**Product: disposable 20 mL scintillation vial with screw cap**

**Who needs it**
- Laboratories that measure weak radioactivity. A sample is mixed with a liquid that flashes, and a counter reads the flashes through the vial.
- Each vial is filled, shaken, counted and thrown away.

**Volume and cost**
- 5 million capped vials a year.
- Works cost: at most 0.06 USD for vial and cap together.

**Filling**
- Holds 20 mL, with at least 2 mL of air under the closed cap.
- Clear opening of at least 20 mm, with no shoulder inside to catch a filter disc or hold back liquid.

**Fit in existing equipment**
- Changers and racks take a greatest diameter of 25 to 30 mm and a capped height of 55 to 65 mm.
- Rack floors and lifts are flat. The vial must not rock on them, or tip on a 10° slope.
- Empty mass with cap: at most 9 g.

**Opening and closing**
- Done by wet, gloved fingers without changing grip: at most 120° of twist to open, and at most 120° to close once the thread has caught.
- Opening takes at most 400 N mm.
- Survives being closed with 600 N mm.
- Turning alone must free the cap. A final pull would splash radioactive liquid.

**Tightness**
- No leak when shaken or stood upside down.
- Still tight if the cap works back by 30°.

**Contents and surroundings**
- Water, ethanol and toluene-based scintillation liquids, for counting and not for storage.
- 4 to 40 °C.
- The walls pass the flashes and add little radioactivity of their own.

---

**What the brief fixes**

Three demands shape the vial. The opening is wide and shoulderless inside a limited diameter. The cap works in one wrist movement. The seal survives 30° of back-off.

The worst load is the 600 N mm closing torque. With a 12 mm lead, wet friction of 0.1 and none of the torque spent on the seal, the pull is 600 / (12/2π + 0.1 × 12.5/cos 30° + 0.1 × 11.9) = 132 N. Thread and rim must carry that.

**Room for 20 mL and a wide mouth**

A bore of about 22.5 mm has 398 mm² of area, so 22 mL needs 55 mm of depth. Floor, cap top and some reserve bring the capped height to 61 mm, inside the 55 to 65 mm window. The room to the brim is about 23.2 mL. The seal takes under 0.2 mL, which leaves about 3 mL of air.

The bore widens steadily from 22.0 mm at the floor to 23.0 mm at the mouth, so there is no shoulder. Between that mouth and the cap's outside, about 2.2 mm a side must hold neck, thread and skirt. I give the neck about 0.7 mm, the thread space 0.65 mm and the skirt 0.8 mm. The cap is 27.5 mm at its widest.

The body wall is 1.5 mm, which brings the body out almost to the cap and slows solvent loss. A 2 mm wall adds π × 25.9 × 0.5 × 48 mm³ of plastic, or 1.8 g, and breaks the 9 g limit.

Glass loses on mass: even a 1 mm wall comes to about 12 g. It also contains radioactive potassium. Polystyrene is clear, but toluene attacks it. Unpigmented polypropylene passes the light and is stiff enough for a thin neck.

**A thread that lets go after a quarter turn**

If the cap must lift off after a given twist, each thread start can carry load over no more than that angle. This decides the number of starts.

| Thread | Result |
|---|---|
| One start, 9 mm lead, 120° | Carries on at most 120° of the circumference, so the cap is pulled down on one side |
| Three starts, 9 mm lead, 120° | At most 360° of contact before mould reliefs; uses the whole twist allowance, and the user may hunt 120° for a start |
| **Six starts, 12 mm lead, 90°** | Up to 540° before reliefs; a start every 60° |
| Twelve starts, 12 mm lead, 90° | Pitch 1 mm leaves threads 0.4 mm wide, with crests of about 0.14 mm |

Six starts win. The cap travels 12 × 90/360 = 3 mm. The neck carries six ramps, 25.5 mm over their crests. The cap carries six lugs, 24.6 mm across their crests, so they overlap 0.45 mm a side. Each lug runs under one ramp, which pulls the cap shut, and over the next, which lifts it. The 0.2 mm of axial play costs 6° before lifting starts.

After the reliefs and run-outs, about 370° of contact remains. Rounded edges leave 0.30 mm of flat flank, so 132 N acts on 0.30 × 12.5 × 6.5 = 24 mm², or 5.5 MPa. With the thread diameters at their ±0.075 mm limits the flat shrinks to 0.225 mm and the pressure rises to about 7 MPa.

**A seal that does not depend on the last degree**

| Seal | Result |
|---|---|
| Separate liner on the rim | A third piece to make and insert 5 million times; it must also follow 1 mm of lift at 30° of back-off |
| Rim against the cap's ceiling | Cheap, but open by 1 mm at 30° |
| **Flared lip plugging the bore** | Moulded with the cap; seals on the diameter before the cap stops |

The cost target and the back-off target both choose the lip. It is 3 mm long and 0.8 mm thick, with a bead 23.16 mm across. The bead runs in a polished seat that measures 22.96 mm where it comes to rest, a squeeze of 0.2 mm on the diameter. Tolerances on seat and bead keep this between 0.10 and 0.38 mm. Even if the lip took all of the upper value, its hoop strain would be 0.38/23.2 = 1.6%.

The bead sits 1.7 mm past the mouth's lead-in, which is 1.7/12 × 360 = 51° of turn. At the end of the turn the cap has risen at least 2.8 mm, allowing for the play, and the bead, whose lower edge lies 2.5 mm deep, needs only that much to leave the bore. Turning therefore draws it out without a pull.

The rim stops the cap by meeting the ceiling between lip and skirt. The skirt's edge stays 0.3 mm clear of the vial's shoulder, so it cannot stop the cap first.

**Standing and gripping**

The base is dished 0.3 mm inside a standing ring. The moulding gate lies in a dimple whose centre is 0.6 mm above the standing plane, so its scar cannot rock the vial. Sixteen lengthwise ribs give the fingers a hold on the body. Four patches of 21 fine flutes do so on the cap, with a depth of only 0.12 mm because the skirt is thin.

**Making five million pairs**

| Piece | Material | Process | What it asks of the shape |
|---|---|---|---|
| Vial | Medical PP, unpigmented | Injection moulding: one-piece cavity, long core, two neck slides | 0.5° draft on wall and bore; ribs along the draw; ramps relieved at the slide split |
| Cap | HDPE | Two-stage injection moulding: inner core draws first, then the cap strips off a threaded sleeve | 0.75° skirt draft; shallow, rounded lugs with 30° flanks |

The slides draw sideways, and near their split the rise of the helix would catch. The flanks clear only beyond arctan(tan 8.7°/tan 30°) = 15° from the split, so the ramps are flattened there. This shortens four of them from 90° to 60°.

Unscrewing each cap from its core would need a rotating mould. Stripping avoids that, and stretches the skirt by (25.7 − 24.6)/24.6 = 4.5%, which HDPE tolerates. The inner core leaves first so that the lip can bend inward.

There are no bought parts, coatings or glue.

**Order of assembly**

1. Mould both pieces and let them finish shrinking.
2. Gauge seat, bead and thread diameters from every cavity.
3. Stand the vial up and lower the cap onto the neck.
4. Turn the cap clockwise until the rim stops it.
5. Test samples of each lot for torque and leaks.

**Check against the brief**

| Target | Verdict |
|---|---|
| 20 mL plus 2 mL of air | Met: about 3 mL of air |
| Opening 20 mm, no shoulder | Met: 23 mm at the mouth, 22.0 mm at the floor |
| Diameter 25–30 mm, height 55–65 mm | Met: 27.5 and 61 mm |
| No rocking on a flat floor | Met: only the outer ring touches |
| Stable on 10° | Met: the flat ring reaches 12.2 mm radius; even a mass centre at 40 mm gives arctan(12.2/40) = 17° |
| At most 9 g | Met: 7.8 g |
| At most 120° of twist | Met: 90° |
| Freed by turning alone | Met: the cap rises at least 2.8 mm in 90°, and the bead is out after 2.5 mm |
| Opening at most 400 N mm | To be tested; estimate 220 N mm, without the catch asked for below |
| Survives 600 N mm | To be tested; about 7 MPa on the flanks with the loosest pieces |
| No leak | Missed: on a warm vial with slippery threads the cap could creep back and leak; it needs the catch described below, then a test |
| Tight after 30° of back-off | Bead stays in its seat for 51°; leak to be tested |
| Grip with wet gloves | To be tested |
| Liquids, 4–40 °C | To be tested |
| Light and background | To be tested |
| 0.06 USD | Not costed; served by two moulded pieces, no liner, and a cap stripped without unscrewing |

**Trade-offs I accept**

- The seal rests on a 0.2 mm difference between two mouldings, hence the gauging of every cavity.
- Aromatic solvents pass slowly through the wall, so the vial suits counting only.

**Still open**

- Only friction holds the cap. From where the bead's lower edge enters the seat, closing pushes 2.0 mm × 415 mm² = 0.8 mL into the air space, which raises the pressure by roughly 0.3 bar. With very slippery threads and a warm vial, the cap could creep back and let radioactive liquid out. At a wet friction of 0.1 a tight rim still holds it (0.1 × 12.5/cos 30° + 0.1 × 11.9 = 2.6 against 12/2π = 1.9), but once the rim's pull has relaxed, the thread alone, at 1.4, does not. Before release, cap and neck need a small catch that stops the cap within the 30° of back-off and still lets it open within 400 N mm, tested on warm, wet vials. Its place and its stiffness have to be worked out. Inside the skirt's edge, whatever stands on the cap must pass the ramps, which leaves (25.9 − 25.5)/2 = 0.2 mm a side. Without any friction, 0.3 bar on 415 mm² pushes with 12.5 N and turns the cap back with 12.5 × 1.9 = 24 N mm. The catch must hold that and what a warm vial adds, yet raise the opening torque by no more than 400 − 220 = 180 N mm. The model still lacks this catch.

design.py (build123d, millimetres) builds the pieces and their assembly, and ends with product, the parts list, where each made piece names the folder of its shop programs. Its other words: bodies: what moves as one, the first standing still; joints: a tree, each at 0 in the pose drawn; holds_by: the pair that keeps a setting, or hand, or load; stops: copies that meet at the end of a range; order: each copy with the way it comes from, and how far; show: about six seconds of the product at work; comes_out: pulls right out; yearly: how many are made in a year; spec: the ratings, loads, sizes and flows of such a product; lead: screwed in along its way; fills: oil, gas, sand, potting or vacuum in a vessel, not drawn; tolerances: datums, sizes and fits that matter, by piece.

FILE: design.py
"""20 mL wide-mouth scintillation vial with a linerless quarter-turn cap."""
from math import copysign, cos, radians, tan

from build123d import *


HEIGHT = 61
VIAL_DRAFT, CAP_DRAFT = 0.5, 0.75
VIAL_TAPER, CAP_TAPER = tan(radians(VIAL_DRAFT)), tan(radians(CAP_DRAFT))
INSIDE_R = 0.3
SINK = 0.3  # how far ribs and threads are rooted in their wall

# Cap
CAP_D, CAP_H, CAP_EDGE_R = 27.4, 11, 0.8
CUFF_D, CUFF_H = 27.5, 1.3  # the plain band round the skirt's edge
CAP_GATE_D, CAP_GATE_DEPTH = 1.2, 0.1
PATCHES, PATCH_ANGLE = 4, -16.5
FLUTES, FLUTE_STEP = 21, 3
FLUTE_R, FLUTE_END_R, FLUTE_DEPTH, FLUTE_Z = 0.25, 0.2, 0.12, 1.35
CAP_BORE, CUFF_BORE, CAP_TOP = 25.8, 25.9, 1
CAP_Z, CEILING = HEIGHT - CAP_H, CAP_H - CAP_TOP

# Vial
BODY_D, BASE_EDGE_R = 25.8, 0.3
BAND_D, BAND_Z = 26.4, 48.3
RIBS, RIB_W, RIB_FLANK = 16, 0.9, 65
RIB_TOP_D, RIB_FOOT_D, RIB_START_Z, RIB_FULL_Z = 26.35, 25.8, 0.1, 0.7
FLOOR_T, FLOOR_R, GATE_D = 1.4, 0.6, 5.5
RING_W, BASE_RECESS, GATE_DEPTH = 1.4, 0.3, 0.3  # standing ring, dished base and gate dimple
MOUTH_D, MOUTH_LEAD_IN, MOUTH_FLARE = 23, 0.5, 0.1
SEAT_H, SEAT_TAPER = 3, tan(radians(0.6))  # the polished length of bore below the lead-in, and its draft
NECK_D, NECK_ROOT_D, NECK_BLEND_H = 24.4, 25.2, 2
SKIRT_GAP = 0.3  # the rim stops the cap before its skirt lands
BASE_D = BODY_D - 2 * BAND_Z * VIAL_TAPER
RIM_Z, SHOULDER_Z = CAP_Z + CEILING, CAP_Z - SKIRT_GAP

# Thread: the maker's own, right-hand. Each lug runs under one ramp, which draws the cap shut,
# and on over the next, which lifts it open.
STARTS, LEAD, TURN = 6, 12, 90
FLANK, THREAD_PLAY = 30, 0.2  # a slope that strips off the cap's core, and the play along the axis
RAMP_D, RAMP_R, RAMP_Z = 25.5, 0.1, 55  # on the neck, TURN degrees long: crest, edge radius, height of the middle
LUG_D, LUG_R, LUG_FROM, LUG_TO = 24.6, 0.2, -50, 70  # in the cap: crest, edge radius, angles of its ends
RUN_OUT, SPLIT_RELIEF = 10, 15  # degrees of lead-in at each end, and of flat each side of the mould's split
THREAD_W = (LEAD / STARTS - THREAD_PLAY) / 2
LUG_Z = RAMP_Z - THREAD_W - CAP_Z

# Seal: a springy flared plug lip. The bead near its free end lies deep in the bore, SQUEEZE larger than the seat there.
SQUEEZE, BEAD_DEPTH, BEAD_CREST = 0.2, 2.2, 0.3
LIP_ROOT_D, LIP_TIP_BORE, LIP_T, LIP_H, LIP_R = 22.8, 21.7, 0.8, 3, 0.2
SEAT_D = MOUTH_D - 2 * (BEAD_DEPTH - MOUTH_LEAD_IN) * SEAT_TAPER
BEAD_D, BEAD_Z = SEAT_D + SQUEEZE, CEILING - BEAD_DEPTH


def corners(sketch, *points):
    return [sketch.vertices().sort_by_distance(point)[0] for point in points]


def thread_start(root_d, crest_d, edge_r, first, last, z):
    """A ramp or a lug between two angles, at height z on +X. Its crest runs out into the wall at both ends."""
    pitch_r, out = (RAMP_D + LUG_D) / 4, copysign(1, crest_d - root_d)
    foot, tail = root_d / 2 - out * SINK, root_d / 2 - out * SINK / 3
    with BuildPart() as start:
        for angle in range(first, last + 1, 5):
            fade = max(0, 1 - min(angle - first, last - angle) / RUN_OUT)
            crest = crest_d / 2 + (tail - crest_d / 2) * fade**3
            flank = [(r, THREAD_W / 2 - out * (r - pitch_r) * tan(radians(FLANK))) for r in (foot, crest)]
            height = z + LEAD * angle / 360
            outline = [(r, height - h) for r, h in flank] + [(r, height + h) for r, h in reversed(flank)]
            with BuildSketch(Plane.XZ.rotated((0, 0, angle))) as section:
                Polygon(*outline, align=None)
                fillet(corners(section, *outline[1:3]), edge_r)
        loft()
    return start.part


def neck_ramps():
    """The ramps, flattened where the neck's two slides meet on the Y axis, so that these draw clear."""
    flat_y = NECK_D / 2 * cos(radians(SPLIT_RELIEF))
    ramp = thread_start(NECK_D, RAMP_D, RAMP_R, -TURN // 2, TURN // 2, RAMP_Z)
    with BuildPart() as ramps:
        with PolarLocations(0, STARTS):
            add(ramp)
        with BuildSketch():
            Ellipse(2 * BAND_D, flat_y)
        extrude(amount=RIM_Z, mode=Mode.INTERSECT)
    return ramps.part


def grip_rib():
    """One rib on +X, from its sloping foot up to the band."""
    foot = BASE_D / 2 - BASE_EDGE_R - SINK
    with BuildPart() as rib:
        for z, crest in ((RIB_START_Z, foot + SINK), (RIB_FULL_Z, RIB_FOOT_D / 2), (BAND_Z, RIB_TOP_D / 2)):
            root_w = RIB_W + 2 * (crest - foot) / tan(radians(RIB_FLANK))
            with BuildSketch(Plane.XY.offset(z)):
                Polygon((crest, -RIB_W / 2), (crest, RIB_W / 2), (foot, root_w / 2), (foot, -root_w / 2), align=None)
        loft(ruled=True)
    return rib.part


def vial_room():
    """The inside, from the floor to the rim: 23 mL. The floor follows the dished base."""
    seat_z, dish_z = RIM_Z - MOUTH_LEAD_IN, FLOOR_T + BASE_RECESS
    bore_r = MOUTH_D / 2 - SEAT_H * SEAT_TAPER
    floor_r = bore_r - (seat_z - SEAT_H - FLOOR_T) * VIAL_TAPER
    with BuildPart() as room:
        with BuildSketch(Plane.XZ) as section:
            with BuildLine():
                Polyline((0, dish_z + GATE_DEPTH), (0, RIM_Z), (MOUTH_D / 2 + MOUTH_FLARE, RIM_Z),
                         (MOUTH_D / 2, seat_z), (bore_r, seat_z - SEAT_H), (floor_r, FLOOR_T), (GATE_D / 2, dish_z))
                TangentArc((0, dish_z + GATE_DEPTH), (GATE_D / 2, dish_z), tangent=(1, 0))
            make_face()
            fillet(corners(section, (floor_r, FLOOR_T)), FLOOR_R)
        revolve()
    return room.part


def make_vial():
    rib, ramps, room = grip_rib(), neck_ramps(), vial_room()
    with BuildPart() as vial:
        with BuildSketch(Plane.XZ) as section:
            with BuildLine():
                Polyline((GATE_D / 2, BASE_RECESS), (BASE_D / 2 - RING_W, 0), (BASE_D / 2, 0),  # base
                         (BODY_D / 2, BAND_Z), (BAND_D / 2, BAND_Z), (BAND_D / 2, SHOULDER_Z),  # wall and band
                         (NECK_ROOT_D / 2, SHOULDER_Z), (NECK_D / 2, SHOULDER_Z + NECK_BLEND_H), (NECK_D / 2, RIM_Z),  # neck
                         (0, RIM_Z), (0, BASE_RECESS + GATE_DEPTH))
                TangentArc((0, BASE_RECESS + GATE_DEPTH), (GATE_D / 2, BASE_RECESS), tangent=(1, 0))
            make_face()
            fillet(corners(section, (BASE_D / 2, 0)), BASE_EDGE_R)
            fillet(corners(section, (NECK_ROOT_D / 2, SHOULDER_Z)), INSIDE_R)
        revolve()
        with PolarLocations(0, RIBS):
            add(rib)
        add(ramps)
        add(room, mode=Mode.SUBTRACT)
    return vial.part


def grip_flute():
    """One groove of the cap's grip. It follows the skirt's draft and opens toward the top."""
    axis_r = CAP_D / 2 - FLUTE_DEPTH + FLUTE_R
    with BuildPart() as flute:
        with Locations(Pos(axis_r, 0, FLUTE_Z) * Rot(0, -CAP_DRAFT, 0)):
            Cylinder(FLUTE_R, CAP_H, align=(Align.CENTER, Align.CENTER, Align.MIN))
        fillet(flute.faces().sort_by(Axis.Z)[0].edges(), FLUTE_END_R)
    return flute.part


def make_cap():
    top_r, ceiling_r = CAP_D / 2 - (CAP_H - CUFF_H) * CAP_TAPER, CAP_BORE / 2 - (CEILING - CUFF_H) * CAP_TAPER
    root_r, tip_z = LIP_ROOT_D / 2, CEILING - LIP_H
    gate_z, patch = CAP_H - CAP_GATE_DEPTH, (FLUTES - 1) * FLUTE_STEP
    lug, flute = thread_start(CAP_BORE, LUG_D, LUG_R, LUG_FROM, LUG_TO, LUG_Z), grip_flute()
    with BuildPart() as cap:
        with BuildSketch(Plane.XZ) as section:
            Polygon((0, CEILING), (root_r - LIP_T, CEILING), (LIP_TIP_BORE / 2, tip_z), (root_r, tip_z),  # lip's bore and tip
                    (BEAD_D / 2 - BEAD_CREST * SEAT_TAPER, BEAD_Z - BEAD_CREST), (BEAD_D / 2, BEAD_Z),  # nose and bead
                    (root_r, CEILING), (ceiling_r, CEILING), (CAP_BORE / 2, CUFF_H), (CUFF_BORE / 2, 0),  # bore
                    (CUFF_D / 2, 0), (CUFF_D / 2 - CUFF_H * CAP_TAPER, CUFF_H), (CAP_D / 2, CUFF_H),  # cuff
                    (top_r, CAP_H), (CAP_GATE_D / 2, CAP_H), (CAP_GATE_D / 2 - CAP_GATE_DEPTH, gate_z), (0, gate_z),  # top
                    align=None)
            fillet(corners(section, (top_r, CAP_H)), CAP_EDGE_R)
            fillet(corners(section, (root_r - LIP_T, CEILING), (ceiling_r, CEILING)), INSIDE_R)
            fillet(corners(section, (root_r, CEILING)), LIP_R)
        revolve()
        with PolarLocations(0, STARTS):
            add(lug)
        with PolarLocations(0, PATCHES, start_angle=PATCH_ANGLE - patch / 2):
            with PolarLocations(0, FLUTES, angular_range=patch, endpoint=True):
                add(flute, mode=Mode.SUBTRACT)
    return cap.part


if __name__ == "__main__":
    assembly = Compound(children=[
        Location() * make_vial(),  # Vial-1
        Location((0, 0, CAP_Z)) * make_cap(),  # Cap-1
    ])

STOP_R, GAUGED = (MOUTH_D + NECK_D) / 4, {"size": [-0.075, 0.075]}
BY_CAP = {"grip": "Cap-1", "at": [CAP_D / 2, 0, CAP_Z + CAP_H / 2], "hold": "Vial-1", "source": "worked"}
BY_VIAL = {"grip": "Vial-1", "at": [BODY_D / 2, 0, BAND_Z / 2], "source": "worked"}

product = {
    "name": "20 mL scintillation vial with screw cap",
    "yearly": 5_000_000,
    "pieces": {
        "Vial": {"folder": "vial", "material": "PP medical", "finish": "clear"},
        "Cap": {"folder": "cap", "material": "HDPE", "finish": "#c4c4c6 plastic"},
    },
    "bodies": {"vial": ["Vial-1"], "cap": ["Cap-1"]},
    "joints": [{"name": "twist", "type": "screw", "on": "vial", "moves": "cap", "at": [0, 0, RIM_Z], "axis": [0, 0, 1],
                "pitch": LEAD, "starts": STARTS, "range": [0, TURN], "comes_out": True,  # at TURN the cap lifts straight off
                "holds_by": ["Cap-1", "Vial-1"]}],  # friction of the squeezed lip, and of lugs and rim drawn tight
    "stops": [{"joint": "twist", "at": 0, "between": ["Cap-1", "Vial-1"]}],  # rim on ceiling
    "order": [{"put": ["Vial-1"]},
              {"put": ["Cap-1"], "path": [[0, 0, LEAD * TURN / 360], [0, 0, CAP_H]], "lead": LEAD, "at": [0, 0, RIM_Z]}],
    "show": [{"move": {"twist": TURN}, "seconds": 1.5}, {"move": {"twist": 0}, "seconds": 1.5}] * 2,
    "fills": [{"in": "Vial-1", "of": "water", "litres": 0.02}],
    # Gauged from every cavity: the polished seat and bead, which keep 0.1 of squeeze at least, and the thread's crests and roots.
    "tolerances": {
        "Vial": {"datums": [[STOP_R, 0, RIM_Z]], "features": [
            {"at": [SEAT_D / 2, 0, CAP_Z + BEAD_Z], "size": [-0.09, 0.05], "ra": 0.2},
            {"at": [RAMP_D / 2, 0, RAMP_Z], **GAUGED},
            {"at": [0, NECK_D / 2, RAMP_Z], **GAUGED}]},
        "Cap": {"datums": [[STOP_R, 0, CEILING]], "features": [
            {"at": [BEAD_D / 2, 0, BEAD_Z - BEAD_CREST / 2], "size": [-0.05, 0.09], "ra": 0.2},
            {"at": [LUG_D / 2, 0, LUG_Z], **GAUGED},
            {"at": [CAP_BORE / 2 - (RAMP_Z - CAP_Z - CUFF_H) * CAP_TAPER, 0, RAMP_Z - CAP_Z], **GAUGED}]},
    },
    "spec": {
        "size": [None, None, HEIGHT],
        "grams": 27.8,  # 7.8 empty, with 20 mL in it
        "wetted": ["Vial-1", "Cap-1"], "meets": ["water", "ethanol", "toluene", "scintillation solvent"],  # solvents for counting, not storage
        "range_c": [4, 40],
        "loads": [{"joint": "twist", "newton_metres": 0.6}],
        "acts": [
            {"act": "screw cap open", "joint": "twist", "from": 0, "to": TURN, **BY_CAP, "by": [["Cap-1", "Vial-1"]],
             "curve": [[0, 220], [4, 165], [51, 110], [62, 30], [70, 2], [TURN, 1]]},
            {"act": "take cap off", "mate": "vial neck", **BY_CAP, "by": ["weight"], "curve": [[0, 0.014], [CAP_H, 0.014]]},
            {"act": "put cap on", "mate": "vial neck", **BY_CAP, "by": ["weight"], "curve": [[0, -0.014], [CAP_H, -0.014]]},
            {"act": "screw cap close", "joint": "twist", "from": TURN, "to": 0, **BY_CAP, "by": [["Cap-1", "Vial-1"]],
             "curve": [[TURN, 1], [70, 2], [62, 45], [51, 130], [2, 215], [0, 300]]},
            {"act": "lift", "mate": "bench", **BY_VIAL, "by": ["weight"], "curve": [[0, 0.27], [HEIGHT, 0.27]]},
        ],
    },
}
